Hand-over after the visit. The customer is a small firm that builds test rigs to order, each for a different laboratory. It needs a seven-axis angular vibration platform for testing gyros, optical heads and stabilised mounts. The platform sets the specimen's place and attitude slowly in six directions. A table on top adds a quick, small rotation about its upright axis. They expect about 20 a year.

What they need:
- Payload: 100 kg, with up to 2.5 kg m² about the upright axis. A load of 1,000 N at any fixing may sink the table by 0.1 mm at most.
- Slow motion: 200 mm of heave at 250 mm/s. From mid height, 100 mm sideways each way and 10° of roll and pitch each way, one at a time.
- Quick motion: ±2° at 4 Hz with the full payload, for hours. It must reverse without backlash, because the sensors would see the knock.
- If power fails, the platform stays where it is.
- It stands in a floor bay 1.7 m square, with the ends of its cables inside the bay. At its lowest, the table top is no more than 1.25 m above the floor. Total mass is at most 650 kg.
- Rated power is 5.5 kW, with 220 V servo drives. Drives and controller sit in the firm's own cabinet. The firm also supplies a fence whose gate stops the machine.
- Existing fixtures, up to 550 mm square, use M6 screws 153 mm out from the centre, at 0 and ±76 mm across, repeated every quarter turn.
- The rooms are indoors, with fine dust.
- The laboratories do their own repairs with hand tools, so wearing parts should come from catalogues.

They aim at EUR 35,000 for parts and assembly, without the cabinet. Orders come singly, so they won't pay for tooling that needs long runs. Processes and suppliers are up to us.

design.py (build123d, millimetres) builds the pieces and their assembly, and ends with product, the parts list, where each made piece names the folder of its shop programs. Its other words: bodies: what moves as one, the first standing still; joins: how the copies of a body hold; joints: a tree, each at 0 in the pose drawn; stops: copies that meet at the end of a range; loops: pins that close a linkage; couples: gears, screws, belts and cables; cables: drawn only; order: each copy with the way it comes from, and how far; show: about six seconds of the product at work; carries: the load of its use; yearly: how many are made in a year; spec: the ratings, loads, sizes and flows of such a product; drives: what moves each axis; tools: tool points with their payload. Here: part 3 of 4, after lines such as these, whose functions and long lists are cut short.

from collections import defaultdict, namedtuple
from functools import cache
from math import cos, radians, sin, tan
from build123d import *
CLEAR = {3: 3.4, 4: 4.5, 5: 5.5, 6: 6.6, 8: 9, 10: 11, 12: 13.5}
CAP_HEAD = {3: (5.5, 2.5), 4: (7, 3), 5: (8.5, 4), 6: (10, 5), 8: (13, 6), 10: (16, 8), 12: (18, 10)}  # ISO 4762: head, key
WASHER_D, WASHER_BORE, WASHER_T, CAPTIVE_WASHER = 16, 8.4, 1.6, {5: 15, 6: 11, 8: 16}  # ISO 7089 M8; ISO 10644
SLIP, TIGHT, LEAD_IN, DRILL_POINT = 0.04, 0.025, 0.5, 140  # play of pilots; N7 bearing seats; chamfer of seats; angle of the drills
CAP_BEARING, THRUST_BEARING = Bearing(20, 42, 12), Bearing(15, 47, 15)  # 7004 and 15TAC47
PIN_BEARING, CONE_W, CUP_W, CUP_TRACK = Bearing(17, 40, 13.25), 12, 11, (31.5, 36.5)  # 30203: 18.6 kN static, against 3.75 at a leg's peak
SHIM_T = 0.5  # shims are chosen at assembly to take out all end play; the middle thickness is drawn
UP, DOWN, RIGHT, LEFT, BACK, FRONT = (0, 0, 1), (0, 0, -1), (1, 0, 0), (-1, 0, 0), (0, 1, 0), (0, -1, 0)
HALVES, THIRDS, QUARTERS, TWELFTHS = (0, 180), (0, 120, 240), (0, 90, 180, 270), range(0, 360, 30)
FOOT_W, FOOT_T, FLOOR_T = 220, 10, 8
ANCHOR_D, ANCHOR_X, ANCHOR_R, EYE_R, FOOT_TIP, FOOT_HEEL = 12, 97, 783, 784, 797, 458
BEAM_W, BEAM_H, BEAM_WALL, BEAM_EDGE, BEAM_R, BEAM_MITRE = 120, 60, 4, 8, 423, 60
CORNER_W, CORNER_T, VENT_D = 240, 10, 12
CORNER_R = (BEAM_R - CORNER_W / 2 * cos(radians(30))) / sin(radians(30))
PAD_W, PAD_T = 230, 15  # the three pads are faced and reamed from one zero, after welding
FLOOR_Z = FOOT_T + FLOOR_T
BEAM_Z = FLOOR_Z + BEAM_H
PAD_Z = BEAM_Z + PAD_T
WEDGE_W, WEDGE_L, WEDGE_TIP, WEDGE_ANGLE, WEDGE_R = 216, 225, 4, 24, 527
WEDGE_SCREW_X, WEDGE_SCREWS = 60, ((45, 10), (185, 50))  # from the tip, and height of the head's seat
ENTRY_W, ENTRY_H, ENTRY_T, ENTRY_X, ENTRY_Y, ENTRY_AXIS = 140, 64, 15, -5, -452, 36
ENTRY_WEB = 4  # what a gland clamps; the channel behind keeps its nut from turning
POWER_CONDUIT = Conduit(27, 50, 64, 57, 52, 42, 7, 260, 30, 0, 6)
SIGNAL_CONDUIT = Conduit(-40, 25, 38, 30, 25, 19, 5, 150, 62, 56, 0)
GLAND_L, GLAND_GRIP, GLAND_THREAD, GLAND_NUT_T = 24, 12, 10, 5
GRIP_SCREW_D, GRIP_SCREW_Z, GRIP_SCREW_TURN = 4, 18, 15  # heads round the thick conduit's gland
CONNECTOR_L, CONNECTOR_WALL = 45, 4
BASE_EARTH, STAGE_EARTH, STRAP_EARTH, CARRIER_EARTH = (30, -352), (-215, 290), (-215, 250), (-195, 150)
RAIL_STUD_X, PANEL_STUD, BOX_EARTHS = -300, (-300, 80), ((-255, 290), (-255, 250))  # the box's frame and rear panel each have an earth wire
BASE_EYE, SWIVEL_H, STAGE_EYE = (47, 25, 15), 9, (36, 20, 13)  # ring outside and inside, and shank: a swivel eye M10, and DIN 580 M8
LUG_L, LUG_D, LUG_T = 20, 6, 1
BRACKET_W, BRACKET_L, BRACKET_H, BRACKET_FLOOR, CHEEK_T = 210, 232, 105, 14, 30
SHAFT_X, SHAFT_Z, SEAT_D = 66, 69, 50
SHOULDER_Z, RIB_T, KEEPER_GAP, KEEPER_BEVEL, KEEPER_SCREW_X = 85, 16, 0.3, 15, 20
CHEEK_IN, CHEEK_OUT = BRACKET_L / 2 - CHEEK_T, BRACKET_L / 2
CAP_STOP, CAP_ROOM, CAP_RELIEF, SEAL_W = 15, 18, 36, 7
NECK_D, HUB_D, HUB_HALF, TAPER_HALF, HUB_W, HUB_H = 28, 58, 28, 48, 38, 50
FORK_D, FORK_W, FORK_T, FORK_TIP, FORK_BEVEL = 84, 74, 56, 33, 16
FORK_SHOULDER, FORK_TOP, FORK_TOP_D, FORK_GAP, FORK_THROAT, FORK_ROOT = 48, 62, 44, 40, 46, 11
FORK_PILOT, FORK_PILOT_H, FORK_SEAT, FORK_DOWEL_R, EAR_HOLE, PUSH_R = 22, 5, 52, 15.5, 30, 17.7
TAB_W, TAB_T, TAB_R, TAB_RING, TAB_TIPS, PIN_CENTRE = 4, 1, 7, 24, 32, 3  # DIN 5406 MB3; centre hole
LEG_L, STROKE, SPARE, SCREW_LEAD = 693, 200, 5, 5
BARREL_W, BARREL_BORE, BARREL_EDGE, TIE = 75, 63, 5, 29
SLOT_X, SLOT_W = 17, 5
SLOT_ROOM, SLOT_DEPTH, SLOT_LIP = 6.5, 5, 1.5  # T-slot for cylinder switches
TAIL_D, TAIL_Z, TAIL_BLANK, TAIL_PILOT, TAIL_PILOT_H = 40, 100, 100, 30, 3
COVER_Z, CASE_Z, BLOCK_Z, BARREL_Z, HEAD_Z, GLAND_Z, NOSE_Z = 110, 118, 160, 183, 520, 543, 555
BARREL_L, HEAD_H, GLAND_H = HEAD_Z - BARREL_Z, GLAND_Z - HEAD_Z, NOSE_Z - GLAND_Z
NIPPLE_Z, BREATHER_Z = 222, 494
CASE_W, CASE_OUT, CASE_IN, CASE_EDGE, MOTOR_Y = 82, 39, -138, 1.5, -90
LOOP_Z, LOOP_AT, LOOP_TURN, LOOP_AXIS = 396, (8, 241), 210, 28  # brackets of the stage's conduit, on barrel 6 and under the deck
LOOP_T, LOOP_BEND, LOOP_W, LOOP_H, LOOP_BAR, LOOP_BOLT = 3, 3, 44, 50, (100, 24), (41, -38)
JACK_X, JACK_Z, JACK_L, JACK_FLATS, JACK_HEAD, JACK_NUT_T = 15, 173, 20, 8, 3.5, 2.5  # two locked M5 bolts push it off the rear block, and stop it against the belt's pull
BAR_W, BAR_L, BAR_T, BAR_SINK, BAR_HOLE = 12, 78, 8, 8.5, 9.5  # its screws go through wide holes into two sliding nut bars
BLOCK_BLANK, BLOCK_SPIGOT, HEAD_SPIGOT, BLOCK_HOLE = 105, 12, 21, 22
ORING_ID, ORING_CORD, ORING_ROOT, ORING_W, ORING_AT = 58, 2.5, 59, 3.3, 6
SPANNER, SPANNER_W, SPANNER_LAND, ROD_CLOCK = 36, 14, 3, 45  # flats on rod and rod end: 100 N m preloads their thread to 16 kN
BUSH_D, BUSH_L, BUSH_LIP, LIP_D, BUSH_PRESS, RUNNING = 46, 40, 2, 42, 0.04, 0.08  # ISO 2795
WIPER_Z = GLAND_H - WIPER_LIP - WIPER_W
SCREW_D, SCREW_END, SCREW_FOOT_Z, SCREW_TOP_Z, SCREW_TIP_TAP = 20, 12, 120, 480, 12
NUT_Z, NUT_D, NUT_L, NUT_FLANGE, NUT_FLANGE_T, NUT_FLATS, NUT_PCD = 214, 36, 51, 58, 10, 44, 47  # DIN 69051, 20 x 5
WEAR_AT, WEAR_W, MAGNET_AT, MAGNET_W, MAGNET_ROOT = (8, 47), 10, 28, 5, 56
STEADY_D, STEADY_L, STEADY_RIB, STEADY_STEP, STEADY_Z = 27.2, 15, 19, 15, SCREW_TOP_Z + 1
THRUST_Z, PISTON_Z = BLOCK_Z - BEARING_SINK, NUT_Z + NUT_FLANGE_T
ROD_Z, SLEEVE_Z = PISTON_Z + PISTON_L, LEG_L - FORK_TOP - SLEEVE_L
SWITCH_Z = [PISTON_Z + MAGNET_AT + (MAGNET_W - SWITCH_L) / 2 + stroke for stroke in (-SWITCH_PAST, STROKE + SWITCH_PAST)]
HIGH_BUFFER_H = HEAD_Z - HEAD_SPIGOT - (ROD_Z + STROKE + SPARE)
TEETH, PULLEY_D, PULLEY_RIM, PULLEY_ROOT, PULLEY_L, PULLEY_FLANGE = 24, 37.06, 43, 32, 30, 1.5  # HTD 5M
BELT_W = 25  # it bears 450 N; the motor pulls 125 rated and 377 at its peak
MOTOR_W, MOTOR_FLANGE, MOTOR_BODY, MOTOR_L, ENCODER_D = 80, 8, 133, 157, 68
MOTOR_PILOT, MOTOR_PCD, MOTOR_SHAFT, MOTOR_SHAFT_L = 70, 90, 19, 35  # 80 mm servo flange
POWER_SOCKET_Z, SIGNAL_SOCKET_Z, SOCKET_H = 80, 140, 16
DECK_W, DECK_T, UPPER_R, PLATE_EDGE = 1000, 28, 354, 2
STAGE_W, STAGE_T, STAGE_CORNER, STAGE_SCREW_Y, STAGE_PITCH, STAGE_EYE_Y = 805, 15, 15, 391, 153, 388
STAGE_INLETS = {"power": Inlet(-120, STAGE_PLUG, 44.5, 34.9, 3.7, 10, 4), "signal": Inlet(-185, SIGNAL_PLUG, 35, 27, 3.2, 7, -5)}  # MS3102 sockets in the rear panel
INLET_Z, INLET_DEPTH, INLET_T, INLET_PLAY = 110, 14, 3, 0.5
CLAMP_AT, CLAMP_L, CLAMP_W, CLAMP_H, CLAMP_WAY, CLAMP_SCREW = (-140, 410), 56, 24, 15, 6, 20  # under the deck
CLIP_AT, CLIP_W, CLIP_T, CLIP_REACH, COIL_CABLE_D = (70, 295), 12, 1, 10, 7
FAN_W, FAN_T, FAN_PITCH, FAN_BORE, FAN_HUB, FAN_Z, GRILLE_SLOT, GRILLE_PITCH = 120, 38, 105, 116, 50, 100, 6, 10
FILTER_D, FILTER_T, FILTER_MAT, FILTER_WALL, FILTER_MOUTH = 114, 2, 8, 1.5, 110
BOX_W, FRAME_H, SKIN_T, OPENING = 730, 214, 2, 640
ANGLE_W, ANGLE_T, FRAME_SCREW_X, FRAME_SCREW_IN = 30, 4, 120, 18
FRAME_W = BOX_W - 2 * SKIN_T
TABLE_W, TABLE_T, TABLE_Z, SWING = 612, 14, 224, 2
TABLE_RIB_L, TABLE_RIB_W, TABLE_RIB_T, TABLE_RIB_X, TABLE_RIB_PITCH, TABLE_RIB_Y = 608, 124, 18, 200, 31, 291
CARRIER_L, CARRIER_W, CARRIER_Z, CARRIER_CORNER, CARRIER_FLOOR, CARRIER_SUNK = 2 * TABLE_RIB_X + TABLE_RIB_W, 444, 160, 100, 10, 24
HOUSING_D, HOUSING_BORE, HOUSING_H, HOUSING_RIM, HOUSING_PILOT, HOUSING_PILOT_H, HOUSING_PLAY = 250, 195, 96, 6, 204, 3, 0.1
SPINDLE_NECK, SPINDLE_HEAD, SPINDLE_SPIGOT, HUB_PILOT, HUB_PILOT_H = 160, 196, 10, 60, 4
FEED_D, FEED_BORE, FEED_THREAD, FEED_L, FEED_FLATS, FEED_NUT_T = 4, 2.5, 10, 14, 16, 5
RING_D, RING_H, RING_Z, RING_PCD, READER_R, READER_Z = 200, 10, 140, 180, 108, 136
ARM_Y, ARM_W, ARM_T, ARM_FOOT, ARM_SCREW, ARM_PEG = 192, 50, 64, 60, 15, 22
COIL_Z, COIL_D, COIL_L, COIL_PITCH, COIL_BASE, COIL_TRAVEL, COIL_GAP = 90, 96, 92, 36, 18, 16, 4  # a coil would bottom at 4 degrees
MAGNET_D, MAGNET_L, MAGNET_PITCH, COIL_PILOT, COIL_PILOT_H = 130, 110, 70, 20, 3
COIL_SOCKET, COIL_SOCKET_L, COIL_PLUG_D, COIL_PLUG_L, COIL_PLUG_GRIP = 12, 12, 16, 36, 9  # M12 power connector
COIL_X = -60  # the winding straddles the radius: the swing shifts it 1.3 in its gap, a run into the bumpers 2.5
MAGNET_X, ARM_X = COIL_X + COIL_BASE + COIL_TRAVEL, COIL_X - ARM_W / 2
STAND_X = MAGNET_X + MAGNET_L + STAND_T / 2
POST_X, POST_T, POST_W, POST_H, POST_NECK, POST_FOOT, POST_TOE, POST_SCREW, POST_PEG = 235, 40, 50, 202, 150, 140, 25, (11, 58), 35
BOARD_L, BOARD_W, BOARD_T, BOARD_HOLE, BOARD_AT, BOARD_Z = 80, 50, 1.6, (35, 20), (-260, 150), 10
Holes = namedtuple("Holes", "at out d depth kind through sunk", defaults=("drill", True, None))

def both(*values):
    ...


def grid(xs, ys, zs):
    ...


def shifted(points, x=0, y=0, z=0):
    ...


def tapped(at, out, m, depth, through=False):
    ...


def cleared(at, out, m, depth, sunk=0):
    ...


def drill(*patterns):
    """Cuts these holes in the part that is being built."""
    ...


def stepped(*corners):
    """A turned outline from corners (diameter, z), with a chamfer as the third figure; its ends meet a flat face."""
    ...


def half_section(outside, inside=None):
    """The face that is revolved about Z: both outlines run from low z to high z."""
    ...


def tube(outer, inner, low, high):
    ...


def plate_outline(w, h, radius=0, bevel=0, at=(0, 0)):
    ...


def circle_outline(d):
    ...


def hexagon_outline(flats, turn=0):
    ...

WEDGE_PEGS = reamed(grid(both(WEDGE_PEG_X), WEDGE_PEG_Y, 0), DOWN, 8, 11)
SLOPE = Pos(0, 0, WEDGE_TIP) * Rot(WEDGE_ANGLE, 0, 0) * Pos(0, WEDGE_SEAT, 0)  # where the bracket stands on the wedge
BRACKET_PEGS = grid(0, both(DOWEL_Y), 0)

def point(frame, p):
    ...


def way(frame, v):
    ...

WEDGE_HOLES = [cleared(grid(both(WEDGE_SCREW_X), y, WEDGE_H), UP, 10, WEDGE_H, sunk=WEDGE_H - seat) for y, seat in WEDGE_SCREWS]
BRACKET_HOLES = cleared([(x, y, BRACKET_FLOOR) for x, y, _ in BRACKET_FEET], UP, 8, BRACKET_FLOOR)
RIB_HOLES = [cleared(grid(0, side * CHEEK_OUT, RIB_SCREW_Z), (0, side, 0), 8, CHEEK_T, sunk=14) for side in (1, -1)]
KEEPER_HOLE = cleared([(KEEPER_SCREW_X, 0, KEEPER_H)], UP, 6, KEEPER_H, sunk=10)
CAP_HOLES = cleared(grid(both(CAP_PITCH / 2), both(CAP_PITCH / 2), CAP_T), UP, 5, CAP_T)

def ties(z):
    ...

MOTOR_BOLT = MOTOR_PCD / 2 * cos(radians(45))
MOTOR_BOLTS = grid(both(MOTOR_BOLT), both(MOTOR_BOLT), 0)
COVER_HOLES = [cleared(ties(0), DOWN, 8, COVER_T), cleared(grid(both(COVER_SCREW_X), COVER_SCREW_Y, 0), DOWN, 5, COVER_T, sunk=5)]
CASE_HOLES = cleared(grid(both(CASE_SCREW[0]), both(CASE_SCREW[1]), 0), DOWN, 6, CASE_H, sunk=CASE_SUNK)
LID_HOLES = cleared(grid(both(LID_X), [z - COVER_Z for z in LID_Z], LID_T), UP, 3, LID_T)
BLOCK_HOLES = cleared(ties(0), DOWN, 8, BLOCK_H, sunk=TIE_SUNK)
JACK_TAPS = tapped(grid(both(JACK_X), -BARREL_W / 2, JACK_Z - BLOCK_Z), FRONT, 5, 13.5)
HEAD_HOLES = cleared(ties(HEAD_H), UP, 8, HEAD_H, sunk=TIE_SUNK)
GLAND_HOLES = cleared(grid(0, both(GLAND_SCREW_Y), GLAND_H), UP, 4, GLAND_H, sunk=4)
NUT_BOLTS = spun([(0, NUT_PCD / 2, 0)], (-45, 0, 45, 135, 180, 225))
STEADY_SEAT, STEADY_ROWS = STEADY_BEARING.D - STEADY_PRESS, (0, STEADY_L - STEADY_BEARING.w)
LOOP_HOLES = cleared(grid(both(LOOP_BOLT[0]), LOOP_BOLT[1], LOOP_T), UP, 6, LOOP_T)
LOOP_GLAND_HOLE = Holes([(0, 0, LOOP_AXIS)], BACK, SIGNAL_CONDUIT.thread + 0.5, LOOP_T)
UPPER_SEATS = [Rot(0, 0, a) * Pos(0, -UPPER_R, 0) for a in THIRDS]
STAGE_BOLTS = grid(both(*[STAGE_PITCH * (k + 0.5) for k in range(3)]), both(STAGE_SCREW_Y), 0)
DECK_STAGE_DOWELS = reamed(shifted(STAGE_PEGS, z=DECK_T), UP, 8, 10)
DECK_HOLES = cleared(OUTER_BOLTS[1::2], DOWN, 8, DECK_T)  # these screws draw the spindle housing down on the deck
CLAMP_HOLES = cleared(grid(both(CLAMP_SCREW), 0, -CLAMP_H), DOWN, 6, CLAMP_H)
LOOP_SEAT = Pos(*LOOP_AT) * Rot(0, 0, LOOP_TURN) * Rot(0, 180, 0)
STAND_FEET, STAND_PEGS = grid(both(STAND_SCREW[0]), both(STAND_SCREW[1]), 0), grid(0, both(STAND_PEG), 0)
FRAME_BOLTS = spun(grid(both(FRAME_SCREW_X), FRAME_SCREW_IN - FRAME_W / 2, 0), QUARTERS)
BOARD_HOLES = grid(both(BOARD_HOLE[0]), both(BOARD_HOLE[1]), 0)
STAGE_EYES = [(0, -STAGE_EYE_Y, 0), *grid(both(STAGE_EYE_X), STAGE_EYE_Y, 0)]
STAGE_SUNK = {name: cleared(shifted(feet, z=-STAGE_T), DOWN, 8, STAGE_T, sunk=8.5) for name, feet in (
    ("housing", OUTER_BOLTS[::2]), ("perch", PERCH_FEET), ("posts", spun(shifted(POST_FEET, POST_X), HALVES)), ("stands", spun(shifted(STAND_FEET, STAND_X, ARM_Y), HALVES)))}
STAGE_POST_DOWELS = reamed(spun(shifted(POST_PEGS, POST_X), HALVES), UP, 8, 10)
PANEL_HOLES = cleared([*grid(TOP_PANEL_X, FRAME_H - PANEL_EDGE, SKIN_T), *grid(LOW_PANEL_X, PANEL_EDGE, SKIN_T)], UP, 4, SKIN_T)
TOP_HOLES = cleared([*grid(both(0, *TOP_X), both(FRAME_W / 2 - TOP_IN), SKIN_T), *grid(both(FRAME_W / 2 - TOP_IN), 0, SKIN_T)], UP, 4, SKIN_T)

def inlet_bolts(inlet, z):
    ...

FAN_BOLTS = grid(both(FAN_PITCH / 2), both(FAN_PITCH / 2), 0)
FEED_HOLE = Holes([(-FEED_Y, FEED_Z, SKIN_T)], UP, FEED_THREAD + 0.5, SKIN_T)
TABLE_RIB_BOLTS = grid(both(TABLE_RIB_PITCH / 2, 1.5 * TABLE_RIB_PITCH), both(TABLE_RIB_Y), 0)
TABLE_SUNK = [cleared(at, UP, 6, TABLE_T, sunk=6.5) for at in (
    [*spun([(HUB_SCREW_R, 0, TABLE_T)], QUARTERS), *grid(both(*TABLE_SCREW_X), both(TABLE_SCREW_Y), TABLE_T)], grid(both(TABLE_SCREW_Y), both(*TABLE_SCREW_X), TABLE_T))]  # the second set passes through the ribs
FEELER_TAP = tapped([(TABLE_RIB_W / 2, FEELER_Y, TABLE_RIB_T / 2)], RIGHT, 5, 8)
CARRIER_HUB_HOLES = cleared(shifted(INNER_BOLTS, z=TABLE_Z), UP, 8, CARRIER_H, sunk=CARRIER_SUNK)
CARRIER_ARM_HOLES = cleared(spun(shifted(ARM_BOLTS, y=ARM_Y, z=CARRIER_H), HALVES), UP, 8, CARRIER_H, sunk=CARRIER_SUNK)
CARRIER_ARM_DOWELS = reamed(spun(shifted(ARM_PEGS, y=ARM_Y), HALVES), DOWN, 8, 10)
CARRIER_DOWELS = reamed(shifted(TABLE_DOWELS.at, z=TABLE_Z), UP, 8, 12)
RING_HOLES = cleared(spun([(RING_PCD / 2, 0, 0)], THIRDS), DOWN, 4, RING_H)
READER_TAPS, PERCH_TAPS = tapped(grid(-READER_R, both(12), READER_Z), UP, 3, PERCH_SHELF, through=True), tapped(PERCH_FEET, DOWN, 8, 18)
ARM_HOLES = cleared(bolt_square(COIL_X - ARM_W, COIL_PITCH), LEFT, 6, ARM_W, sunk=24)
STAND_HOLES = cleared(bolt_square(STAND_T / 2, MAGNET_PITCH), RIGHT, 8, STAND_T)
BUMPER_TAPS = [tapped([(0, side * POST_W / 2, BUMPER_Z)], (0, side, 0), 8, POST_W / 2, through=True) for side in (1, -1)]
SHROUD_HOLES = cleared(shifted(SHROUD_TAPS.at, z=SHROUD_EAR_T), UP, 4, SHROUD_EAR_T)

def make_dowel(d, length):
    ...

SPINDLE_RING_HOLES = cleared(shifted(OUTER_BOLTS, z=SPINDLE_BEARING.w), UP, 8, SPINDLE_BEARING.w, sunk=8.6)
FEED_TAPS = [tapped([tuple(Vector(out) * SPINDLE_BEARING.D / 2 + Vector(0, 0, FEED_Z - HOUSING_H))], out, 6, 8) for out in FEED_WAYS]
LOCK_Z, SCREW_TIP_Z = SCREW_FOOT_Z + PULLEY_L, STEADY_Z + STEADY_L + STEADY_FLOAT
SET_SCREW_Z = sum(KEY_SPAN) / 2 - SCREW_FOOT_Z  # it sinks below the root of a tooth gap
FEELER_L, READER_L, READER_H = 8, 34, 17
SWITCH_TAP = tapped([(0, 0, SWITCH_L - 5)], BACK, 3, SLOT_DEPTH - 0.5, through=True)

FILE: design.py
@cache
def make_conduit_gland(conduit):
    with BuildPart() as part:
        n, tail = conduit.nut, -GLAND_THREAD
        outside = stepped((conduit.thread, tail, 1), (conduit.thread, 0), (n - 6, 0), (n - 6, 10), (n, 10, 1), (n, GLAND_L, 2))
        revolve(half_section(outside, [(conduit.bore, tail), (conduit.bore, GLAND_L - GLAND_GRIP), (conduit.d, GLAND_L - GLAND_GRIP), (conduit.d, GLAND_L)]), Axis.Z)
        with BuildSketch():
            RegularPolygon(n / 2, 12)
            Circle(conduit.bore / 2, mode=Mode.SUBTRACT)
        extrude(amount=7)
        for k in range(conduit.screws):
            head = Rot(0, 0, GRIP_SCREW_TURN + 360 * k / conduit.screws) * Plane((n / 2 - 1, 0, GRIP_SCREW_Z), z_dir=RIGHT).location
            extrude(head * circle_outline(GRIP_SCREW_D), 2)
    return part.part


@cache
def make_gland_nut(fitting):
    with BuildPart() as part:
        extrude(hexagon_outline(fitting.flats, 30), GLAND_NUT_T)
        Hole(fitting.thread / 2)
    return part.part


@cache
def make_panel_socket(inlet):
    with BuildPart() as part:
        extrude(plate_outline(inlet.flange, inlet.flange, radius=4), INLET_T)
        revolve(half_section([(inlet.plug.thread, -INLET_DEPTH), (inlet.plug.thread, SOCKET_H + 6)]), Axis.Z)
        drill(Holes(inlet_bolts(inlet, INLET_T), UP, inlet.hole, INLET_T))
    return part.part


FAN_TAPS = tapped(FAN_BOLTS, UP, 4, 8)


@cache
def make_fan():  # frame, struts and motor, without the blades
    with BuildPart() as part:
        extrude(plate_outline(FAN_W, FAN_W, bevel=3), -FAN_T)
        Hole(FAN_BORE / 2)
        with BuildSketch(Plane.XY.offset(-FAN_T)):
            Rectangle(FAN_W, 5)
            Rectangle(5, FAN_W)
        extrude(amount=4)
        extrude(Pos(0, 0, -FAN_T) * circle_outline(FAN_HUB), FAN_T - 4)
        drill(FAN_TAPS)
    return part.part


FILTER_HOLES = cleared(shifted(FAN_BOLTS, z=FILTER_T), UP, 4, FILTER_T)
FILTER_RIM, FILTER_H = FILTER_D + 2 * FILTER_WALL, FILTER_T + FILTER_MAT


@cache
def make_filter_frame():
    with BuildPart() as part:
        extrude(plate_outline(FAN_W, FAN_W, radius=6), FILTER_T)
        Hole(FILTER_MOUTH / 2)
        revolve(tube(FILTER_RIM, FILTER_D, FILTER_T, FILTER_H), Axis.Z)
        drill(FILTER_HOLES)
    return part.part


@cache
def make_filter_mat():
    with BuildPart() as part:
        extrude(circle_outline(FILTER_D), FILTER_MAT)
    return part.part


@cache
def make_filter_cover():  # it snaps off without tools; its barbs aren't drawn
    d, top = FILTER_RIM + 2 * FILTER_WALL, FILTER_H + FILTER_WALL
    with BuildPart() as part:
        revolve(half_section([(d, FILTER_H / 2), (d, top)], [(FILTER_RIM, FILTER_H / 2), (FILTER_RIM, FILTER_H), (FILTER_MOUTH, FILTER_H), (FILTER_MOUTH, top)]), Axis.Z)
        with BuildSketch(Plane.XY.offset(FILTER_H)):
            for turn in range(0, 180, 30):
                Rectangle(FILTER_D, 2, rotation=turn)
        extrude(amount=FILTER_WALL)
    return part.part


def along_conduit(conduit, angle):
    """The section of a conduit that has bent so far toward its own -Y."""
    return Pos(0, -conduit.radius, 0) * Rot(angle, 0, 0) * Pos(0, conduit.radius, 0)


@cache
def make_conduit(conduit):
    root, bend = conduit.d - 5, Axis((0, -conduit.radius, 0), RIGHT)
    step = conduit.rib / radians(conduit.radius)
    with BuildPart() as part:
        with BuildSketch():
            Circle(root / 2)
            Circle(conduit.bore / 2, mode=Mode.SUBTRACT)
        revolve(axis=bend, revolution_arc=conduit.angle)
        revolve(tube(conduit.d, conduit.bore, -GLAND_GRIP, 0), Axis.Z)
        with Locations(along_conduit(conduit, conduit.angle)):
            add(Solid.revolve(tube(conduit.d, conduit.bore, 0, GLAND_GRIP).face(), 360, Axis.Z))
        rib = Solid.revolve(half_section(stepped((conduit.d, 0, 0.8), (conduit.d, 0.6 * conduit.rib, 0.8)), [(root - 0.6, 0), (root - 0.6, 0.6 * conduit.rib)]).face(), 360, Axis.Z)
        with Locations(*[along_conduit(conduit, step * (k + 0.4)) for k in range(int(conduit.angle / step))]):
            add(rib)
    return part.part


@cache
def make_connector(conduit):
    """Ends a conduit; the cabinet's lead plugs into its keyed mouth."""
    d = conduit.d + 2 * CONNECTOR_WALL
    with BuildPart() as part:
        revolve(half_section(stepped((d, -GLAND_GRIP, 1), (d, CONNECTOR_L / 2, 1), (conduit.d, CONNECTOR_L / 2), (conduit.d, CONNECTOR_L, 1))), Axis.Z)
        extrude(circle_outline(conduit.d), -GLAND_GRIP, mode=Mode.SUBTRACT)
        with BuildSketch(Plane.XY.offset(CONNECTOR_L)):
            Circle(conduit.bore / 2)
            with Locations((0, conduit.bore / 2)):
                Rectangle(3, 3, mode=Mode.SUBTRACT)
        extrude(amount=-GLAND_GRIP, mode=Mode.SUBTRACT)
    return part.part


COIL_BOLTS, MAGNET_BOLTS = (grid(both(p / 2), both(p / 2), z) for p, z in ((COIL_PITCH, 0), (MAGNET_PITCH, MAGNET_L)))


@cache
def make_voice_coil():
    with BuildPart() as part:
        revolve(half_section([(COIL_D, 0), (COIL_D, COIL_L)], [(0, 0), (0, COIL_BASE), (COIL_D - 12, COIL_BASE), (COIL_D - 12, COIL_L)]), Axis.Z)
        revolve(half_section(stepped((COIL_PILOT - SLIP, -COIL_PILOT_H, LEAD_IN), (COIL_PILOT - SLIP, 0))), Axis.Z)
        extrude(Plane((COIL_D / 2 - 1, 0, COIL_BASE / 2), z_dir=RIGHT) * circle_outline(COIL_SOCKET), COIL_SOCKET_L + 1)
        drill(tapped(COIL_BOLTS, DOWN, 6, COIL_BASE, through=True))
    return part.part


@cache
def make_coil_plug():
    with BuildPart() as part:
        revolve(half_section([(COIL_PLUG_D, -COIL_PLUG_GRIP), (COIL_PLUG_D, COIL_PLUG_L / 2), (COIL_CABLE_D + 3, COIL_PLUG_L - COIL_PLUG_GRIP)]), Axis.Z)
        extrude(circle_outline(COIL_SOCKET), -COIL_PLUG_GRIP, mode=Mode.SUBTRACT)
    return part.part


@cache
def make_coil_magnet():
    with BuildPart() as part:
        revolve(half_section(stepped((MAGNET_D, 0, 1), (MAGNET_D, MAGNET_L, 1), (COIL_PILOT - SLIP, MAGNET_L), (COIL_PILOT - SLIP, MAGNET_L + COIL_PILOT_H, LEAD_IN))), Axis.Z)
        revolve(tube(COIL_D + 2 * COIL_GAP, COIL_D - 12 - 2 * COIL_GAP, 0, COIL_L - COIL_BASE + 2), Axis.Z, mode=Mode.SUBTRACT)
        drill(tapped(MAGNET_BOLTS, UP, 8, 18))
    return part.part


@cache
def make_stud_part(d, height, m, stud):
    """A round body on a threaded stud: bumper or accelerometer."""
    with BuildPart() as part:
        revolve(half_section(stepped((m, -stud, LEAD_IN), (m, 0), (d, 0), (d, height, 1))), Axis.Z)
    return part.part


@cache
def make_encoder_ring():
    with BuildPart() as part:
        revolve(tube(RING_D, SPINDLE_NECK + SLIP, 0, RING_H), Axis.Z)
        drill(RING_HOLES)
    return part.part


@cache
def make_read_head():
    with BuildPart() as part:
        extrude(plate_outline(2 * (READER_R - RING_D / 2 - 0.8), READER_L, radius=2), READER_H)
        drill(cleared([(0, y, 0) for _, y, _ in READER_TAPS.at], DOWN, 3, READER_H))
    return part.part


@cache
def make_board_pillar():
    with BuildPart() as part:
        with BuildSketch():
            RegularPolygon(2.75, 6, major_radius=False)
        extrude(amount=BOARD_Z)
        Cylinder(1.5, 6, align=(Align.CENTER, Align.CENTER, Align.MAX))
        drill(tapped([(0, 0, BOARD_Z)], UP, 3, 6))
    return part.part

CLAMP_WAYS = dict(zip(STAGE_INLETS, (CLAMP_WAY, -CLAMP_WAY)))


@cache
def make_cable_clamp():
    """Presses both stage cables against the deck: each groove is 0.5 shallower than its cable."""
    with BuildPart() as part:
        extrude(plate_outline(CLAMP_L, CLAMP_W, bevel=3), -CLAMP_H)
        with BuildSketch(Plane.XZ):
            for kind, inlet in STAGE_INLETS.items():
                with Locations((CLAMP_WAYS[kind], 0.5)):
                    SlotOverall(2 * inlet.cable, inlet.cable, rotation=90)
        extrude(amount=CLAMP_W, both=True, mode=Mode.SUBTRACT)
        drill(CLAMP_HOLES)
    return part.part


CLIP_HOLE = cleared([(0, 0, 2 * CLIP_T)], UP, 4, 2 * CLIP_T)
CLIP_EYE = (0, CLIP_REACH, COIL_CABLE_D / 2 + CLIP_T + 0.2)


@cache
def make_cable_clip():
    with BuildPart() as part:
        extrude(plate_outline(CLIP_W, CLIP_REACH + CLIP_W / 2, at=(0, (CLIP_REACH - CLIP_W / 2) / 2)), 2 * CLIP_T)
        eye = Plane(CLIP_EYE, z_dir=RIGHT)
        extrude(eye * circle_outline(COIL_CABLE_D + 2 * CLIP_T), CLIP_W / 2, both=True)
        extrude(eye * circle_outline(COIL_CABLE_D), CLIP_W / 2, both=True, mode=Mode.SUBTRACT)
        drill(CLIP_HOLE)
    return part.part


@cache
def make_pull_dowel():  # the deck covers its end
    with BuildPart() as part:
        add(make_dowel(8, 24))
        drill(tapped([(0, 0, 0)], DOWN, 5, 8))
    return part.part


@cache
def make_earth_lug():
    with BuildPart() as part:
        with BuildSketch():
            Circle(CAP_HEAD[6][0] / 2 + 1)
            Rectangle(LUG_L, LUG_D - 1, align=(Align.MIN, Align.CENTER))
            Circle(CLEAR[6] / 2, mode=Mode.SUBTRACT)
        extrude(amount=LUG_T)
        with BuildSketch(Plane((LUG_L, 0, (LUG_D + LUG_T) / 2), z_dir=LEFT)):
            Circle(LUG_D / 2)
        extrude(amount=LUG_L / 2)
    return part.part


# ================================================================ where every copy sits, and the order of work
# Every screw, lock nut and rod thread is set with medium threadlocker, which no join lists
# The thrust and steady bearings are pressed on k5 journals, a few microns over, which are drawn at their nominal size
places, bodies, joins = defaultdict(list), defaultdict(list, base=[]), []
SCREWS = {}


class Job:
    """A run of assembly steps in one frame, on one body."""

    def __init__(self, frame, body, steps=None):
        self.frame, self.body, self.steps = frame, body, [] if steps is None else steps

    def on(self, at=Pos(), body=None):
        return Job(self.frame * at, body or self.body, self.steps)

    def aside(self, at=Pos(), body=None):
        return Job(self.frame * at, body or self.body)

    def copy(self, piece, at=Pos(), body=None):
        places[piece].append(self.frame * at)
        bodies[body or self.body].append(name := f"{piece}-{len(places[piece])}")
        return name

    def step(self, names, side, travel):
        if side == "opened" or side == "wound":
            self.steps.append({"put": names, "in_place": side})
        elif isinstance(side, list):
            self.steps.append({"put": names, "path": [way(self.frame, move) for move in side]})
        else:
            self.steps.append({"put": names, "from": way(self.frame, side), "travel": travel} if self.steps else {"put": names})

    def put(self, piece, at=Pos(), side=UP, travel=60, **joined):
        name = self.copy(piece, at)
        self.step([name], side, travel)
        joins.extend([name, other, how] for how, others in joined.items() for other in ([others] if isinstance(others, str) else others))
        return name

    def many(self, piece, spots, side=UP, travel=60):
        self.step(names := [self.copy(piece, at) for at in spots], side, travel)
        return names

    def screws(self, m, length, seats, side, piece="Screw", sunk=0):
        SCREWS[name := f"{piece} M{m}x{length}"] = (piece, m, length)
        return self.many(name, [Plane(Vector(p) - Vector(side) * sunk, z_dir=side).location for p in seats], side, length + sunk + 4)

    def bolt(self, holes, length, piece="Screw"):
        m = next(m for m, d in CLEAR.items() if d == holes.d)
        return self.screws(m, length, holes.at, holes.out, piece, holes.sunk[1] if holes.sunk else 0)

    def dowels(self, spots, side, seat, depth=10):
        """Pressed so deep into the face that looks to this side."""
        for name in self.many("Dowel 8x20", [Plane(Vector(p) - Vector(side) * depth, z_dir=side).location for p in spots], side, 20):
            joins.append([name, seat, "press"])

    def bearing(self, kind, at, side, housing, shaft_body, travel=45):
        outer, inner = self.copy(f"{kind} outer ring", at), self.copy(f"{kind} inner ring", at, shaft_body)
        self.step([outer, inner], side, travel)
        joins.append([outer, housing, "press"])
        return inner

    def bring(self, name, job, side, travel):
        self.steps.append({"group": name, "steps": job.steps})
        self.step(["@" + name], side, travel)


def up(z):
    return Pos(0, 0, z)


def facing(p, out, across=None):
    return Plane(p, x_dir=across, z_dir=out).location


CORNERS = [Rot(0, 0, a) for a in THIRDS]
LOWER = [corner * Pos(0, WEDGE_R, PAD_Z) * SLOPE for corner in CORNERS]
foot, head = Vector(point(LOWER[2], (SHAFT_X, 0, SHAFT_Z))), Vector(SHAFT_X, -UPPER_R)
DECK_Z = foot.Z + (LEG_L**2 - (foot.X - head.X) ** 2 - (foot.Y - head.Y) ** 2) ** 0.5 + SHAFT_Z
STAGE_Z = DECK_Z + DECK_T + STAGE_T
UPPER = [up(DECK_Z) * seat * Rot(0, 180, 0) for seat in UPPER_SEATS]
End = namedtuple("End", "bracket x centre shaft pin cross fork")
Leg = namedtuple("Leg", "n hand corner low high axis")


def leg_end(bracket, x, toward, outward):
    centre, shaft = Vector(point(bracket, (x, 0, SHAFT_Z))), Vector(way(bracket, outward))
    along = (toward - centre).normalized()
    pin = shaft.cross(along).normalized()
    return End(bracket, x, centre, shaft, pin, facing(centre, shaft, pin), facing(centre, along, pin))


def lay_leg(n, k, hand):
    corner = (k - hand) % 3
    low, high = Vector(point(LOWER[corner], (hand * SHAFT_X, 0, SHAFT_Z))), Vector(point(UPPER[k], (-hand * SHAFT_X, 0, SHAFT_Z)))
    return Leg(n, hand, corner, leg_end(LOWER[corner], hand * SHAFT_X, high, BACK), leg_end(UPPER[k], -hand * SHAFT_X, low, FRONT), (high - low).normalized())


LEGS = [lay_leg(2 * k + j + 1, k, hand) for k in range(3) for j, hand in enumerate((1, -1))]


def weld_base(job):
    """MIG fillet welds; the frame is stress-relieved before its pads are machined and its feet tapped."""
    floor = job.put("Floor plate", up(FOOT_T))
    webs = []
    for corner in CORNERS:
        box = job.on(corner * Pos(0, CORNER_R, FLOOR_Z + BEAM_H / 2))
        job.put("Foot", corner, DOWN, weld=floor)
        plates = [box.put("Corner plate", Rot(0, 0, a) * facing((0, CORNER_W / 2, 0), FRONT, RIGHT), travel=70, weld=floor) for a in (0, 180)]
        webs.append([box.put("Corner web", Rot(0, 0, a) * facing((0, CORNER_W / 2, 0), FRONT, RIGHT), travel=70, weld=[floor, *plates]) for a in (90, 270)])
        box.put("Pad", up(BEAM_H / 2), weld=[*plates, *webs[-1]])
    beams = [job.put("Beam", corner * Pos(0, -BEAM_R, FLOOR_Z + BEAM_H / 2), travel=90, weld=[floor, webs[(k + 1) % 3][0], webs[(k + 2) % 3][1]]) for k, corner in enumerate(CORNERS)]
    job.put("Gland plate", facing((ENTRY_X, ENTRY_Y + ENTRY_T, BEAM_Z), FRONT, RIGHT), weld=beams[0])


def mount_bracket(job, seat, screw_length):
    job.dowels(BRACKET_PEGS, UP, seat, 9)
    job.put("Joint bracket", travel=30)
    job.many(f"Washer screw M8x{screw_length}", [Pos(p) for p in BRACKET_HOLES.at], travel=screw_length + 4)
    job.put("Bracket rib", up(BRACKET_FLOOR), travel=100)
    for holes in RIB_HOLES:
        job.bolt(holes, 30)


def fit_fork(job, end, cross_body, stub, nut_side):
    """Fork on its stub, then the cross shaft on its pin."""
    job.put("Dowel 4x12", Pos(0, FORK_DOWEL_R, FORK_TOP - 5.5), DOWN, 15, press=stub)
    fork = job.put("Fork", side=DOWN, travel=20)
    job.screws(12, 35, [(0, 0, FORK_SEAT)], DOWN)
    job.step([Job(end.cross, cross_body).copy("Cross shaft")], DOWN, 90)
    ear = job.on(facing((0, 0, 0), (nut_side, 0, 0)))
    for turn in (Rot(), Rot(180, 0, 0)):
        ear.on(turn, cross_body).put("Pin spacer", up(HUB_W / 2), travel=25)
        ear.on(turn).bearing("Pin bearing", up(FORK_W / 2 - PIN_BEARING.w), UP, fork, cross_body, 15)
    ear.on(body=cross_body).put("Fork pin", side=DOWN, travel=90)
    ear.on(body=cross_body).put("Tab washer", up(FORK_W / 2), travel=15)
    ear.on(body=cross_body).put("Pin nut", up(FORK_W / 2 + TAB_T), travel=15)


def close_joint(job, end, cross_body, label):
    """Keepers and bearing caps on both ends of a cross shaft that lies in its bracket."""
    for side in (1, -1):
        keeper = job.on(Pos(0, side * (CHEEK_OUT - CHEEK_T / 2), SHOULDER_Z) * Rot(0, 0, 180 * (end.x < 0)))
        keeper.put("Keeper", side=(0, side if end.x > 0 else -side, 0), travel=50)
        keeper.bolt(KEEPER_HOLE, 20)
        seat = facing((end.x, side * (CHEEK_OUT + SHIM_T), SHAFT_Z), (0, side, 0), RIGHT)
        cap = job.aside(seat)
        housing = cap.put("Bearing cap")
        cap.put("Cap shim", up(-SHIM_T), DOWN, 40)
        cap.bearing("Cap bearing", up(CAP_STOP - CAP_BEARING.w), DOWN, housing, cross_body, 50)
        cap.put("Shaft seal", up(SEAL_W - CHEEK_T) * Rot(180, 0, 0), DOWN, 15, press=housing)
        job.on(seat).bring(f"{label} cap {'outer' if side > 0 else 'inner'}", cap, UP, 50)
        job.on(seat).bolt(CAP_HOLES, 16)


def fit_pulley(job, piece, bore, travel):
    job.put(piece, up(SCREW_FOOT_Z), DOWN, travel)
    job.screws(4, (PULLEY_ROOT - bore) // 2, [(0, bore / 2 + (PULLEY_ROOT - bore) // 2, SCREW_FOOT_Z + SET_SCREW_Z)], BACK, "Set screw")


MOTOR_AT = Pos(0, MOTOR_Y, BLOCK_Z)


def plug_seat(leg, signal):
    z, tail = (SIGNAL_SOCKET_Z, (-leg.hand, 0, -0.6)) if signal else (POWER_SOCKET_Z, DOWN)
    return MOTOR_AT * facing((0, -MOTOR_W / 2 - SOCKET_H, z), FRONT, tail)


def build_leg(leg):
    """The lid's window serves to check the belt and to reach the set screws. To change the belt, the deck is set on its jacks,
    and tail stub and cover come off; case, rear block and barrel stay screwed together."""
    n = leg.n
    barrel, rod, screw, rotor = f"barrel {n}", f"rod {n}", f"screw {n}", f"rotor {n}"
    job = Job(leg.low.fork, barrel)
    block = job.put("Rear block", up(BLOCK_Z))
    job.put("O-ring", up(BARREL_Z + ORING_AT), "opened", press=block)  # both rings are stretched into their grooves, and the bore squeezes them 20%
    job.put("Rear buffer", up(BARREL_Z + BLOCK_SPIGOT), glue=block)
    rings = [job.bearing("Thrust bearing", up(THRUST_Z + k * THRUST_BEARING.w), DOWN, block, screw) for k in (1, 0)]

    ram = job.aside(body=rod)
    ram.step([shaft := ram.copy("Ball screw", body=screw), ram.copy("Ball nut", up(NUT_Z))], UP, 0)
    joins.extend([ring, shaft, "press"] for ring in rings)
    ram.put("Grease collar", up(NUT_Z), travel=290)
    ram.put("Piston", up(PISTON_Z), travel=290)
    ram.screws(6, 20, shifted(NUT_BOLTS, z=NUT_Z), DOWN)
    for z in WEAR_AT:
        ram.put("Wear ring", up(PISTON_Z + z + 0.1), "opened")
    ram.put("Magnet ring", up(PISTON_Z + MAGNET_AT + 0.1), "opened")
    steady = ram.aside(up(STEADY_Z), f"steady {n}")
    shoe = steady.put("Screw steady")
    joins.extend([steady.bearing("Steady bearing", up(z), side, shoe, screw, 10), shaft, "press"] for z, side in zip(STEADY_ROWS, (DOWN, UP)))
    ram.bring(f"steady unit {n}", steady, UP, 25)
    ram.on(body=screw).put("Washer screw M5x12", up(SCREW_TIP_Z), travel=20)
    ram.put("Rod", up(ROD_Z) * Rot(0, 0, -leg.hand * ROD_CLOCK), travel=250)
    job.bring(f"ram {n}", ram, UP, 100)
    job.on(body=screw).put("Screw nut", up(THRUST_Z) * Rot(180, 0, 0), DOWN, 45)
    job.put("Barrel", up(BARREL_Z), travel=420)
    job.on(up(BLOCK_Z)).bolt(BLOCK_HOLES, 30)
    for x, z in zip(both(SLOT_X), SWITCH_Z):
        switch = job.on(Pos(x, BARREL_W / 2, z))
        switch.put("Limit switch", travel=HEAD_Z - z + 5)
        switch.screws(3, 4, shifted(SWITCH_TAP.at, y=4 - SLOT_DEPTH), BACK, "Set screw")

    nose = job.aside(up(HEAD_Z))
    cap = nose.put("Front cap")
    nose.put("Rod bush", up(BUSH_LIP - HEAD_SPIGOT), press=cap)
    nose.put("O-ring", up(-ORING_AT), "opened", press=cap)
    nose.put("Front buffer", up(-HEAD_SPIGOT - HIGH_BUFFER_H), DOWN, glue=cap)
    gland = nose.put("Seal gland", up(HEAD_H))
    nose.put("Rod wiper", up(HEAD_H + WIPER_Z), "opened", press=gland)  # folded into its groove
    nose.on(up(HEAD_H)).bolt(GLAND_HOLES, 16, "Bright screw")
    job.bring(f"nose {n}", nose, UP, 110)
    job.on(up(HEAD_Z)).bolt(HEAD_HOLES, 30, "Bright screw")
    top = Job(leg.high.fork, rod, job.steps)
    sleeve = top.put("Rod end", up(FORK_TOP), DOWN, 30)

    job.on(body=screw).put("Screw key", side=RIGHT, travel=15, press=shaft)
    job.put("Thrust shim", up(THRUST_Z - SHIM_T), DOWN, 45)
    job.put("Belt case", up(CASE_Z), DOWN, 60)
    job.on(up(CASE_Z)).bolt(CASE_HOLES, 50)
    fit_pulley(job.on(body=screw), "Screw pulley", SCREW_END, 45)
    job.put("Belt", up(SCREW_FOOT_Z + (PULLEY_L - BELT_W) / 2), "wound")  # endless, and looped over the flange
    for side, p in zip(("left", "right"), JACK_TAPS.at):
        jack = job.aside(up(BLOCK_Z) * facing(p, FRONT, RIGHT))
        jack.put("Jack screw", up(-MOTOR_Y - (MOTOR_W + BARREL_W) / 2 - JACK_HEAD))
        jack.put("Jack nut", side=DOWN, travel=JACK_L)
        job.bring(f"{side} jack {n}", jack, FRONT, JACK_L)
    motor = job.aside(Pos(0, MOTOR_Y), rotor)
    motor.step([motor.copy("Servo motor", up(BLOCK_Z), barrel), armature := motor.copy("Servo rotor", up(BLOCK_Z))], UP, 0)
    motor.put("Motor key", side=RIGHT, travel=25, press=armature)
    fit_pulley(motor, "Motor pulley", MOTOR_SHAFT, 40)
    job.bring(f"motor unit {n}", motor, UP, 480)
    job.many("Nut bar", [Pos(x, MOTOR_Y, CASE_Z + BAR_SINK - BAR_T) for x in both(MOTOR_BOLT)], DOWN, 15)
    job.many("Washer screw M6x50", [MOTOR_AT * Pos(p) for p in shifted(MOTOR_BOLTS, z=MOTOR_FLANGE)], travel=54)
    job.put("Case cover", up(COVER_Z), DOWN, 20)
    job.on(up(COVER_Z)).bolt(COVER_HOLES[1], 12)
    tail = job.put("Tail stub", up(FORK_TOP), DOWN, 20)
    job.screws(8, 35, ties(TAIL_Z), DOWN)
    lid = job.on(facing((0, CASE_OUT, COVER_Z), BACK, LEFT))
    lid.put("Case lid", travel=20)
    lid.bolt(LID_HOLES, 6, "Pan screw")
    job.put("Grease nipple", facing((0, BARREL_W / 2, NIPPLE_Z), BACK), BACK, 15)
    job.put("Breather", facing((0, BARREL_W / 2, BREATHER_Z), BACK), BACK, 15)
    job.put("Power plug", plug_seat(leg, False), FRONT, 20)
    job.put("Encoder plug", plug_seat(leg, True), FRONT, 20)
    fit_fork(job, leg.low, f"lower cross {n}", tail, leg.hand)
    fit_fork(top, leg.high, f"upper cross {n}", sleeve, leg.hand)
    return job


def fit_earth(job, screw_length=12):
    """On bare metal: the coat is masked here."""
    job.put("Earth lug", travel=15)
    job.screws(6, screw_length, [(0, 0, LUG_T)], UP)


def fit_bond(job, sheet, thickness, way_in=UP):
    job.put("Earth stud", side=DOWN, travel=20, press=sheet)
    job.put("Earth lug", up(thickness), way_in, 20)
    job.put("Toothed nut", up(thickness + LUG_T), way_in, 20)


def inlet_seat(inlet):
    return facing((inlet.x, BOX_W / 2, INLET_Z), BACK, LEFT)


def stage_plug_seat(inlet):
    return up(STAGE_Z) * inlet_seat(inlet) * up(SOCKET_H) * Rot(0, 0, -90)


DRIVE_SIDES = [Rot(0, 0, a) for a in HALVES]
COIL_PLUG_SEAT = facing((COIL_X + COIL_BASE / 2, ARM_Y + COIL_D / 2 + COIL_SOCKET_L, COIL_Z), BACK)
CARRIER_LUG = facing((*CARRIER_EARTH, CARRIER_Z), DOWN, BACK)
RAIL_BOND = Pos(FRAME_SCREW_IN - FRAME_W / 2, -RAIL_STUD_X)
PANEL_BOND = facing((PANEL_STUD[0], BOX_W / 2, PANEL_STUD[1]), FRONT, DOWN)
BOX_LUGS = [Pos(*p) * Rot(0, 0, 180) for p in BOX_EARTHS]
FEED_SEATS = [up(HOUSING_H) * facing(port.at[0], port.out, UP) for port in FEED_TAPS]
LOOP_SEATS = {"barrel 6": LEGS[5].low.fork * facing((0, -BARREL_W / 2, LOOP_Z), FRONT, RIGHT), "deck": up(DECK_Z) * LOOP_SEAT}
LOOP_GLAND = facing(LOOP_GLAND_HOLE.at[0], BACK, RIGHT)


def build_box(job):
    """An angle frame, MIG-welded from the inside so that the panels lie flat on it. It is zinc-plated, so its earth reaches every bare panel."""
    frame, sides = job.aside(), [Rot(0, 0, a) * Pos(0, -FRAME_W / 2) for a in QUARTERS]
    low = [frame.put("Bottom rail", at) for at in sides]
    posts = [frame.put("Frame post", at * Pos(-FRAME_W / 2, 0, ANGLE_W), weld=[low[k], low[k - 1]]) for k, at in enumerate(sides)]
    high = [frame.put("Top rail", at * up(FRAME_H) * Rot(0, 180, 0), weld=[posts[k], posts[(k + 1) % 4]]) for k, at in enumerate(sides)]
    joins.extend([rails[k], rails[k - 1], "weld"] for rails in (low, high) for k in range(4))
    fit_bond(frame.on(RAIL_BOND), low[3], ANGLE_T, [(0, 0, 40), (-60, 0, 0)])
    job.bring("box frame", frame, UP, 240)
    job.screws(6, 16, shifted(FRAME_BOLTS, z=ANGLE_T), UP)
    walls = [at * facing((0, 0, 0), FRONT, RIGHT) for at in sides]
    rear = job.aside()
    panel = rear.put("Rear panel", walls[2])
    fit_bond(rear.on(PANEL_BOND), panel, SKIN_T)
    for kind, inlet in STAGE_INLETS.items():
        socket = rear.on(inlet_seat(inlet))
        joins.extend([nut, panel, "press"] for nut in socket.many("Clinch nut", [facing(p, DOWN) for p in inlet_bolts(inlet, -SKIN_T)], DOWN, 10))
        socket.put(f"Stage {kind} socket", travel=20)
        socket.screws(3, 8, inlet_bolts(inlet, INLET_T), UP, "Pan screw")
    job.bring("rear wall", rear, BACK, 20)
    job.on(walls[2]).bolt(PANEL_HOLES, 8, "Pan screw")
    for name, wall in (("right wall", walls[1]), ("left wall", walls[3])):
        side = job.aside(wall)
        side.put("Side panel")
        side.put("Fan", Pos(-ARM_Y, FAN_Z), DOWN, 10)
        intake = side.on(Pos(-ARM_Y, FAN_Z, SKIN_T))
        intake.step([intake.copy("Filter frame"), intake.copy("Filter mat", up(FILTER_T)), intake.copy("Filter cover")], UP, 15)
        intake.bolt(FILTER_HOLES, 10, "Pan screw")
        feed = side.on(Pos(FEED_HOLE.at[0]))
        feed.put("Feed nipple", travel=20)
        feed.put("Feed nut", up(-SKIN_T - FEED_NUT_T), DOWN, 20)
        job.on(wall).bring(name, side, UP, 45)
        job.on(wall).bolt(PANEL_HOLES, 8, "Pan screw")
    job.put("Front panel", walls[0], FRONT, 12)
    job.on(walls[0]).bolt(PANEL_HOLES, 8, "Pan screw")
    job.put("Top cover", up(FRAME_H), travel=40)
    job.on(up(FRAME_H)).bolt(TOP_HOLES, 8, "Pan screw")


def fit_spindle(job):
    """The ring only rocks, so it is flushed through both ports with anti-fretting grease every 50 hours, while it swings from end to end."""
    job.put("Spindle housing", travel=20)
    job.bolt(STAGE_SUNK["housing"], 20)
    job.step([job.copy("Spindle bearing outer ring", up(HOUSING_H)), job.copy("Spindle bearing inner ring", up(HOUSING_H), "table")], UP, 20)
    job.on(up(HOUSING_H)).bolt(SPINDLE_RING_HOLES, 35)
    for seat in FEED_SEATS:
        job.on(seat).put("Feed union", travel=15)
    shaft = job.aside(body="table")
    shaft.put("Spindle")
    shaft.put("Encoder ring", up(RING_Z), DOWN, 50)
    shaft.on(up(RING_Z)).bolt(RING_HOLES, 16)
    job.bring("spindle shaft", shaft, UP, 20)
    job.put("Head perch", side=LEFT, travel=30)
    job.bolt(STAGE_SUNK["perch"], 20)
    job.put("Read head", Pos(-READER_R, 0, READER_Z), LEFT, 30)
    job.screws(3, 25, shifted(READER_TAPS.at, z=READER_H), UP)
    job.put("Encoder shroud", travel=50)
    job.bolt(SHROUD_HOLES, 10, "Pan screw")


def fit_carrier(job):
    """The faces that meet arms, ribs and table are left bare, so that one strap earths them all."""
    armature = job.aside()
    carrier = armature.put("Carrier")
    armature.dowels(CARRIER_DOWELS.at, UP, carrier, CARRIER_DOWELS.depth)
    armature.dowels(CARRIER_ARM_DOWELS.at, DOWN, carrier)
    armature.many("Coil arm", [side * Pos(0, ARM_Y) for side in DRIVE_SIDES], DOWN, 20)
    armature.bolt(CARRIER_ARM_HOLES, 55)
    fit_earth(armature.on(CARRIER_LUG))
    job.bring("armature", armature, UP, 160)
    job.bolt(CARRIER_HUB_HOLES, 90)


def fit_coil(job, n):
    """The maker's shims keep the coil centred in its magnet until both are dowelled and screwed."""
    line = job.on(Pos(0, ARM_Y))
    drive = line.aside()
    drive.step([drive.copy("Coil magnet", facing((MAGNET_X, 0, COIL_Z), RIGHT, BACK)), drive.copy("Voice coil", facing((COIL_X, 0, COIL_Z), RIGHT, BACK), "table")], UP, 0)
    stand = drive.put("Magnet stand", Pos(STAND_X), RIGHT, 20)
    drive.on(Pos(STAND_X)).bolt(STAND_HOLES, 55)
    line.bring(f"coil unit {n}", drive, RIGHT, 340)
    for dowel in line.many("Pull dowel", [Pos(p) for p in shifted(STAND_PEGS, STAND_X, z=1 - STAGE_T)], DOWN, 30):
        joins.append([dowel, stand, "press"])
    line.bolt(STAGE_SUNK["stands"]._replace(at=shifted(STAND_FEET, STAND_X, z=-STAGE_T)), 20)
    line.on(body="table").bolt(ARM_HOLES, 40)
    job.on(body="table").put("Coil plug", COIL_PLUG_SEAT, BACK, 15)
    job.put("Cable clip", Pos(*CLIP_AT), travel=15)
    job.on(Pos(*CLIP_AT)).bolt(CLIP_HOLE, 8, "Pan screw")


def build_stage():
    """Built on trestles; it is wired, and its gaps are checked, before the box goes round it."""
    job = Job(up(STAGE_Z), "deck")
    plate = job.put("Stage plate")
    fit_spindle(job)
    job.dowels(STAGE_POST_DOWELS.at, UP, plate)
    for side in DRIVE_SIDES:
        post = job.on(side * Pos(POST_X))
        post.put("Stop post", travel=20)
        for tap in BUMPER_TAPS:
            post.put("Bumper", facing(tap.at[0], tap.out), tap.out, 25)
    job.bolt(STAGE_SUNK["posts"], 20)
    board = job.on(Pos(*BOARD_AT))
    board.many("Board pillar", [Pos(p) for p in BOARD_HOLES], travel=15)
    board.put("Junction board", up(BOARD_Z), travel=20)
    board.screws(3, 6, shifted(BOARD_HOLES, z=BOARD_Z + BOARD_T), UP, "Pan screw")
    for spot in (Pos(*STAGE_EARTH), Pos(*STRAP_EARTH), *BOX_LUGS):
        fit_earth(job.on(spot))
    fit_carrier(job.on(body="table"))
    for n, side in enumerate(DRIVE_SIDES, 1):
        fit_coil(job.on(side), n)
    table = job.aside(up(TABLE_Z), "table")
    table.put("Table")
    for x, turn in zip(both(TABLE_RIB_X), (180, 0)):
        rib = table.on(Pos(x, 0, -TABLE_RIB_T) * Rot(0, 0, turn))
        table.step([rib.copy("Table rib")], DOWN, 20)
        table.screws(8, 30, shifted(TABLE_RIB_BOLTS, x=x, z=-TABLE_RIB_T), DOWN)
        rib.put("Accelerometer", facing(FEELER_TAP.at[0], RIGHT), RIGHT, 15)
    job.bring("table top", table, UP, 60)
    for holes, length in zip(TABLE_SUNK, (20, 40)):
        job.on(up(TABLE_Z), "table").bolt(holes, length)
    build_box(job)
    job.many("Stage eye bolt", [Pos(p) * Rot(0, 0, -55) for p in STAGE_EYES], travel=20)
    return job


def conduit_seat(conduit):
    return facing((ENTRY_X + conduit.x, ENTRY_Y, BEAM_Z + ENTRY_AXIS), FRONT, RIGHT)


def conduit_start(conduit):
    return conduit_seat(conduit) * up(GLAND_L) * Rot(0, 0, -conduit.roll)


def fit_loop(job):
    """A gland on barrel 6 and one under the deck grip the conduit of the stage's cables, and their inserts both cables; the inserts aren't drawn"""
    for body, seat in LOOP_SEATS.items():
        end = job.on(seat, body)
        holder = end.aside()
        holder.put("Loop bracket")
        holder.on(LOOP_GLAND).put("Loop gland", travel=20)
        holder.on(LOOP_GLAND).put("Signal gland nut", up(-LOOP_T - GLAND_NUT_T), DOWN, 20)
        end.bring(f"loop end on {body}", holder, UP, 20)
        if body == "deck":
            end.bolt(LOOP_HOLES, 16)
        else:
            end.put("U-bolt", Pos(0, LOOP_BOLT[1]), DOWN, 100)
            end.many("Toothed nut", [Pos(p) for p in LOOP_HOLES.at], travel=20)

def build_platform():
    job = Job(Pos(), "base")
    weld_base(job)
    fit_earth(job.on(Pos(*BASE_EARTH, FLOOR_Z)), 8)
    for corner in CORNERS:  # the whole machine puts 210 kg on each, in slings that stand steep enough to pass the deck
        eye = job.on(corner * Pos(0, EYE_R, FLOOR_Z) * Rot(0, 0, 20))
        eye.step([eye.copy("Base eye bolt"), eye.copy("Base eye screw", up(SWIVEL_H))], UP, 25)
    for n, (corner, seat) in enumerate(zip(CORNERS, LOWER), 1):
        wedge = job.on(corner * Pos(0, WEDGE_R, PAD_Z))
        wedge.dowels(WEDGE_PEGS.at, UP, f"Pad-{n}")
        name = wedge.put("Wedge", travel=20)
        for holes, (_, height) in zip(WEDGE_HOLES, WEDGE_SCREWS):
            wedge.bolt(holes, height + PAD_T)
        mount_bracket(job.on(seat), name, 25)
    for leg in LEGS:  # each leg hangs in a sling until its caps are on, and then leans on a trestle
        job.on(leg.low.bracket).bring(f"leg {leg.n}", build_leg(leg), UP, 90)
        close_joint(job.on(leg.low.bracket), leg.low, f"lower cross {leg.n}", f"lower {leg.n}")
    deck = job.aside(body="deck")
    name = deck.put("Deck", up(DECK_Z))
    deck.on(up(DECK_Z)).dowels(DECK_STAGE_DOWELS.at, UP, name)
    for seat in UPPER:
        mount_bracket(deck.on(seat), name, 35)
    job.bring("deck with brackets", deck, UP, 110)  # it is set on three jacks, and the legs are run out into their seats one at a time
    for leg in LEGS:
        close_joint(job.on(leg.high.bracket, "deck"), leg.high, f"upper cross {leg.n}", f"upper {leg.n}")
    job.bring("stage", build_stage(), UP, 30)
    stage, under = job.on(up(STAGE_Z), "deck"), job.on(up(DECK_Z), "deck")
    stage.many("Washer", [Pos(p) for p in STAGE_BOLTS], travel=10)
    stage.screws(8, 30, shifted(STAGE_BOLTS, z=WASHER_T), UP)
    under.bolt(DECK_HOLES, 60)
    for kind, inlet in STAGE_INLETS.items():
        job.on(body="deck").put(f"Stage {kind} plug", stage_plug_seat(inlet), BACK, 20)
    under.put("Cable clamp", Pos(*CLAMP_AT), DOWN, 20)
    under.on(Pos(*CLAMP_AT)).bolt(CLAMP_HOLES, 30)
    fit_loop(job)
    for kind, conduit in (("Power", POWER_CONDUIT), ("Signal", SIGNAL_CONDUIT)):
        entry = job.aside(conduit_seat(conduit))
        gland = entry.put(f"{kind} gland")
        entry.put(f"{kind} gland nut", up(-ENTRY_WEB - GLAND_NUT_T), DOWN, 20)
        job.bring(f"{kind.lower()} entry", entry, UP, 70)
        hose = job.on(conduit_start(conduit)).put(f"{kind} conduit", travel=20, press=gland)  # at both ends a collet grips the conduit and its cables
        job.on(conduit_start(conduit) * along_conduit(conduit, conduit.angle) * up(GLAND_GRIP)).put(f"{kind} connector", travel=20, press=hose)
    return job.steps


order = build_platform()

# ================================================================ motion
joints, stops, loops, couples, drives = [], [], [], [], []
LOWER_SHAFT, LOWER_PIN, TWIST, UPPER_PIN, UPPER_SHAFT = (-27, 27), (-24, 18), (-45, 45), (-40, 40), (-50, 50)  # what the six strokes ask of the free pivots
LEG_FORCE, LEG_PEAK, LEG_SPEED = 2500, 7500, 250  # 2.39 N m (7.2 peak) at 3000 rpm, 1:1, on a 5 mm lead at 85%
COIL_FORCE, COIL_PEAK, COIL_SPEED = 300, 900, 60  # N, N and degrees a second: the whole swing at about 4.5 Hz with the payload


def hinge(name, on, moves, at, axis, swing=None):
    return {"name": name, "type": "hinge", "on": on, "moves": moves, "at": at, "axis": axis, **({"range": swing} if swing else {})}


for leg in LEGS:
    n, low, high = leg.n, leg.low, leg.high
    joints += [hinge(f"lower shaft {n}", "base", f"lower cross {n}", low.centre, low.shaft, LOWER_SHAFT),
               hinge(f"lower pin {n}", f"lower cross {n}", f"barrel {n}", low.centre, low.pin, LOWER_PIN),
               {"name": f"leg {n}", "type": "turn-slide", "on": f"barrel {n}", "moves": f"rod {n}", "at": point(low.fork, (0, 0, HEAD_Z)), "axis": leg.axis, "range": {"slide": (-SPARE, STROKE + SPARE), "turn": TWIST}},
               hinge(f"ball screw {n}", f"barrel {n}", f"screw {n}", point(low.fork, (0, 0, BLOCK_Z)), leg.axis),
               hinge(f"motor {n}", f"barrel {n}", f"rotor {n}", (low.fork * MOTOR_AT).position, leg.axis),
               hinge(f"steady bearing {n}", f"screw {n}", f"steady {n}", point(low.fork, (0, 0, STEADY_Z + STEADY_L / 2)), leg.axis)]
    if n == 1:
        joints += [hinge("upper pin 1", "rod 1", "upper cross 1", high.centre, high.pin, UPPER_PIN), hinge("upper shaft 1", "upper cross 1", "deck", high.centre, high.shaft, UPPER_SHAFT)]
    else:
        joints.append(hinge(f"upper shaft {n}", "deck", f"upper cross {n}", high.centre, high.shaft, UPPER_SHAFT))
        loops += [{"between": [f"rod {n}", f"upper cross {n}"], "at": high.centre + high.pin * along, "axis": high.pin} for along in both((FORK_W - PIN_BEARING.w) / 2)]  # one at each pin bearing
    stops += [{"joint": f"leg {n}.slide", "at": -SPARE, "between": [f"Ball nut-{n}", f"Rear buffer-{n}"]}, {"joint": f"leg {n}.slide", "at": STROKE + SPARE, "between": [f"Piston-{n}", f"Front buffer-{n}"]}]
    couples += [{"follows": f"ball screw {n}", "drive": f"leg {n}.slide", "ratio": -360 / SCREW_LEAD, "between": [f"Ball screw-{n}", f"Ball nut-{n}"], "unit": True},  # the controller also allows for the rod's twist, 0.6 mm at most
                {"follows": f"motor {n}", "drive": f"ball screw {n}", "between": [f"Motor pulley-{n}", f"Screw pulley-{n}"], "belt": f"Belt-{n}"}]
    drives.append({"joint": f"leg {n}.slide", "by": [f"Servo motor-{n}", f"Servo rotor-{n}"], "rated": LEG_FORCE, "peak": LEG_PEAK, "speed": LEG_SPEED, "brake": True})
joints.append(hinge("shaker", "deck", "table", (0, 0, STAGE_Z + HOUSING_H), UP, (-SWING, SWING)))
drives.append({"joint": "shaker", "by": ["Coil magnet-1", "Voice coil-1"], "rated": 2 * COIL_FORCE * ARM_Y / 1000, "peak": 2 * COIL_PEAK * ARM_Y / 1000, "speed": COIL_SPEED})


def pose(strokes, seconds, shaker=0):
    return {"move": {**{f"leg {n}.slide": s for n, s in enumerate(strokes, 1)}, "shaker": shaker}, "seconds": seconds}


show = [pose([100] * 6, 1), pose([160, 160, 85, 55, 55, 85], 0.9), pose([125, 75, 155, 140, 60, 45], 0.9), pose([145, 55] * 3, 0.9), pose([180] * 6, 0.8), pose([100] * 6, 0.6),
        *[pose([100] * 6, 0.15, side * SWING) for side in (1, -1) * 2], pose([0] * 6, 0.9)]

# ================================================================ wiring
# The cabinet (three-phase 380 V, not drawn) feeds everything through the two conduits. Each drive has its breaker there.
# Its two-channel stop button, and the gate of the fence that the moving platform needs, cut all drives and drop the brakes.
#   Earth: one core to each motor and coil, 2.5 mm2 to the base's lug, 1.5 mm2 in the stage's cable to the stage plate, and a 4 mm2 flexible strap from there to the table's carrier.
#     From the stage plate, 2.5 mm2 to a stud in the box's frame, and 2.5 mm2 to a stud in the rear panel beside the signal socket.
#   Servo 1 to 6, 220 V, 4 A rated and 12 A peak, and its 24 V 0.5 A brake: 4 x 1.0 + 2 x 0.5 mm2, thick conduit, to the leg's power plug.
#   Encoder 1 to 6, 5 V 0.15 A from its drive, and the leg's two 24 V limit switches: screened pairs, thin conduit, to the encoder plug; the switch leads join there.
#   Voice coils, 100 V linear amplifier, 5 A rated and 15 A peak each: 7 x 1.5 mm2 on 23 A contacts, thick conduit, up leg 6 to the stage's power socket, then 5 x 1.5 mm2 to each coil.
#     Two of the cores join both windings' thermal switches in series into the amplifier's 24 V enable.
#   Junction board, 12 V 1.2 A: five screened pairs, thin conduit, leg 6 and the stage's signal socket to J1. It gives 5 V to the absolute read head (J2, BiSS-C clock and data)
#     and feeds the fans (J5, J6; 0.5 A each), which draw 60 m3/h each through their filters and carry off the coils' 300 W at a rise of about 8 K.
#   Accelerometers, IEPE, 4 mA each from the cabinet's conditioner: each has a pair of its own, which passes the board (J3, J4 to J1) and meets neither its ground nor the table.
POWER_D, SIGNAL_D, EARTH_D, LEAD_D = 8, 5, 4, 2.5
POWER_RING, SIGNAL_RING = 12, 6  # the cables' ring in each conduit
HUB = (-4, -358, 112)
TRUNKS = [[(-2, -300, 100), (-25, -215, 85), (-72, -85, 80), (-86, 65, 80), (-60, 225, 85)],
          [(-12, -300, 104), (-60, -245, 92), (-156, -196, 88), (-254, -236, 84)],
          [(14, -300, 104), (58, -235, 92), (176, -203, 88), (286, -234, 84)]]
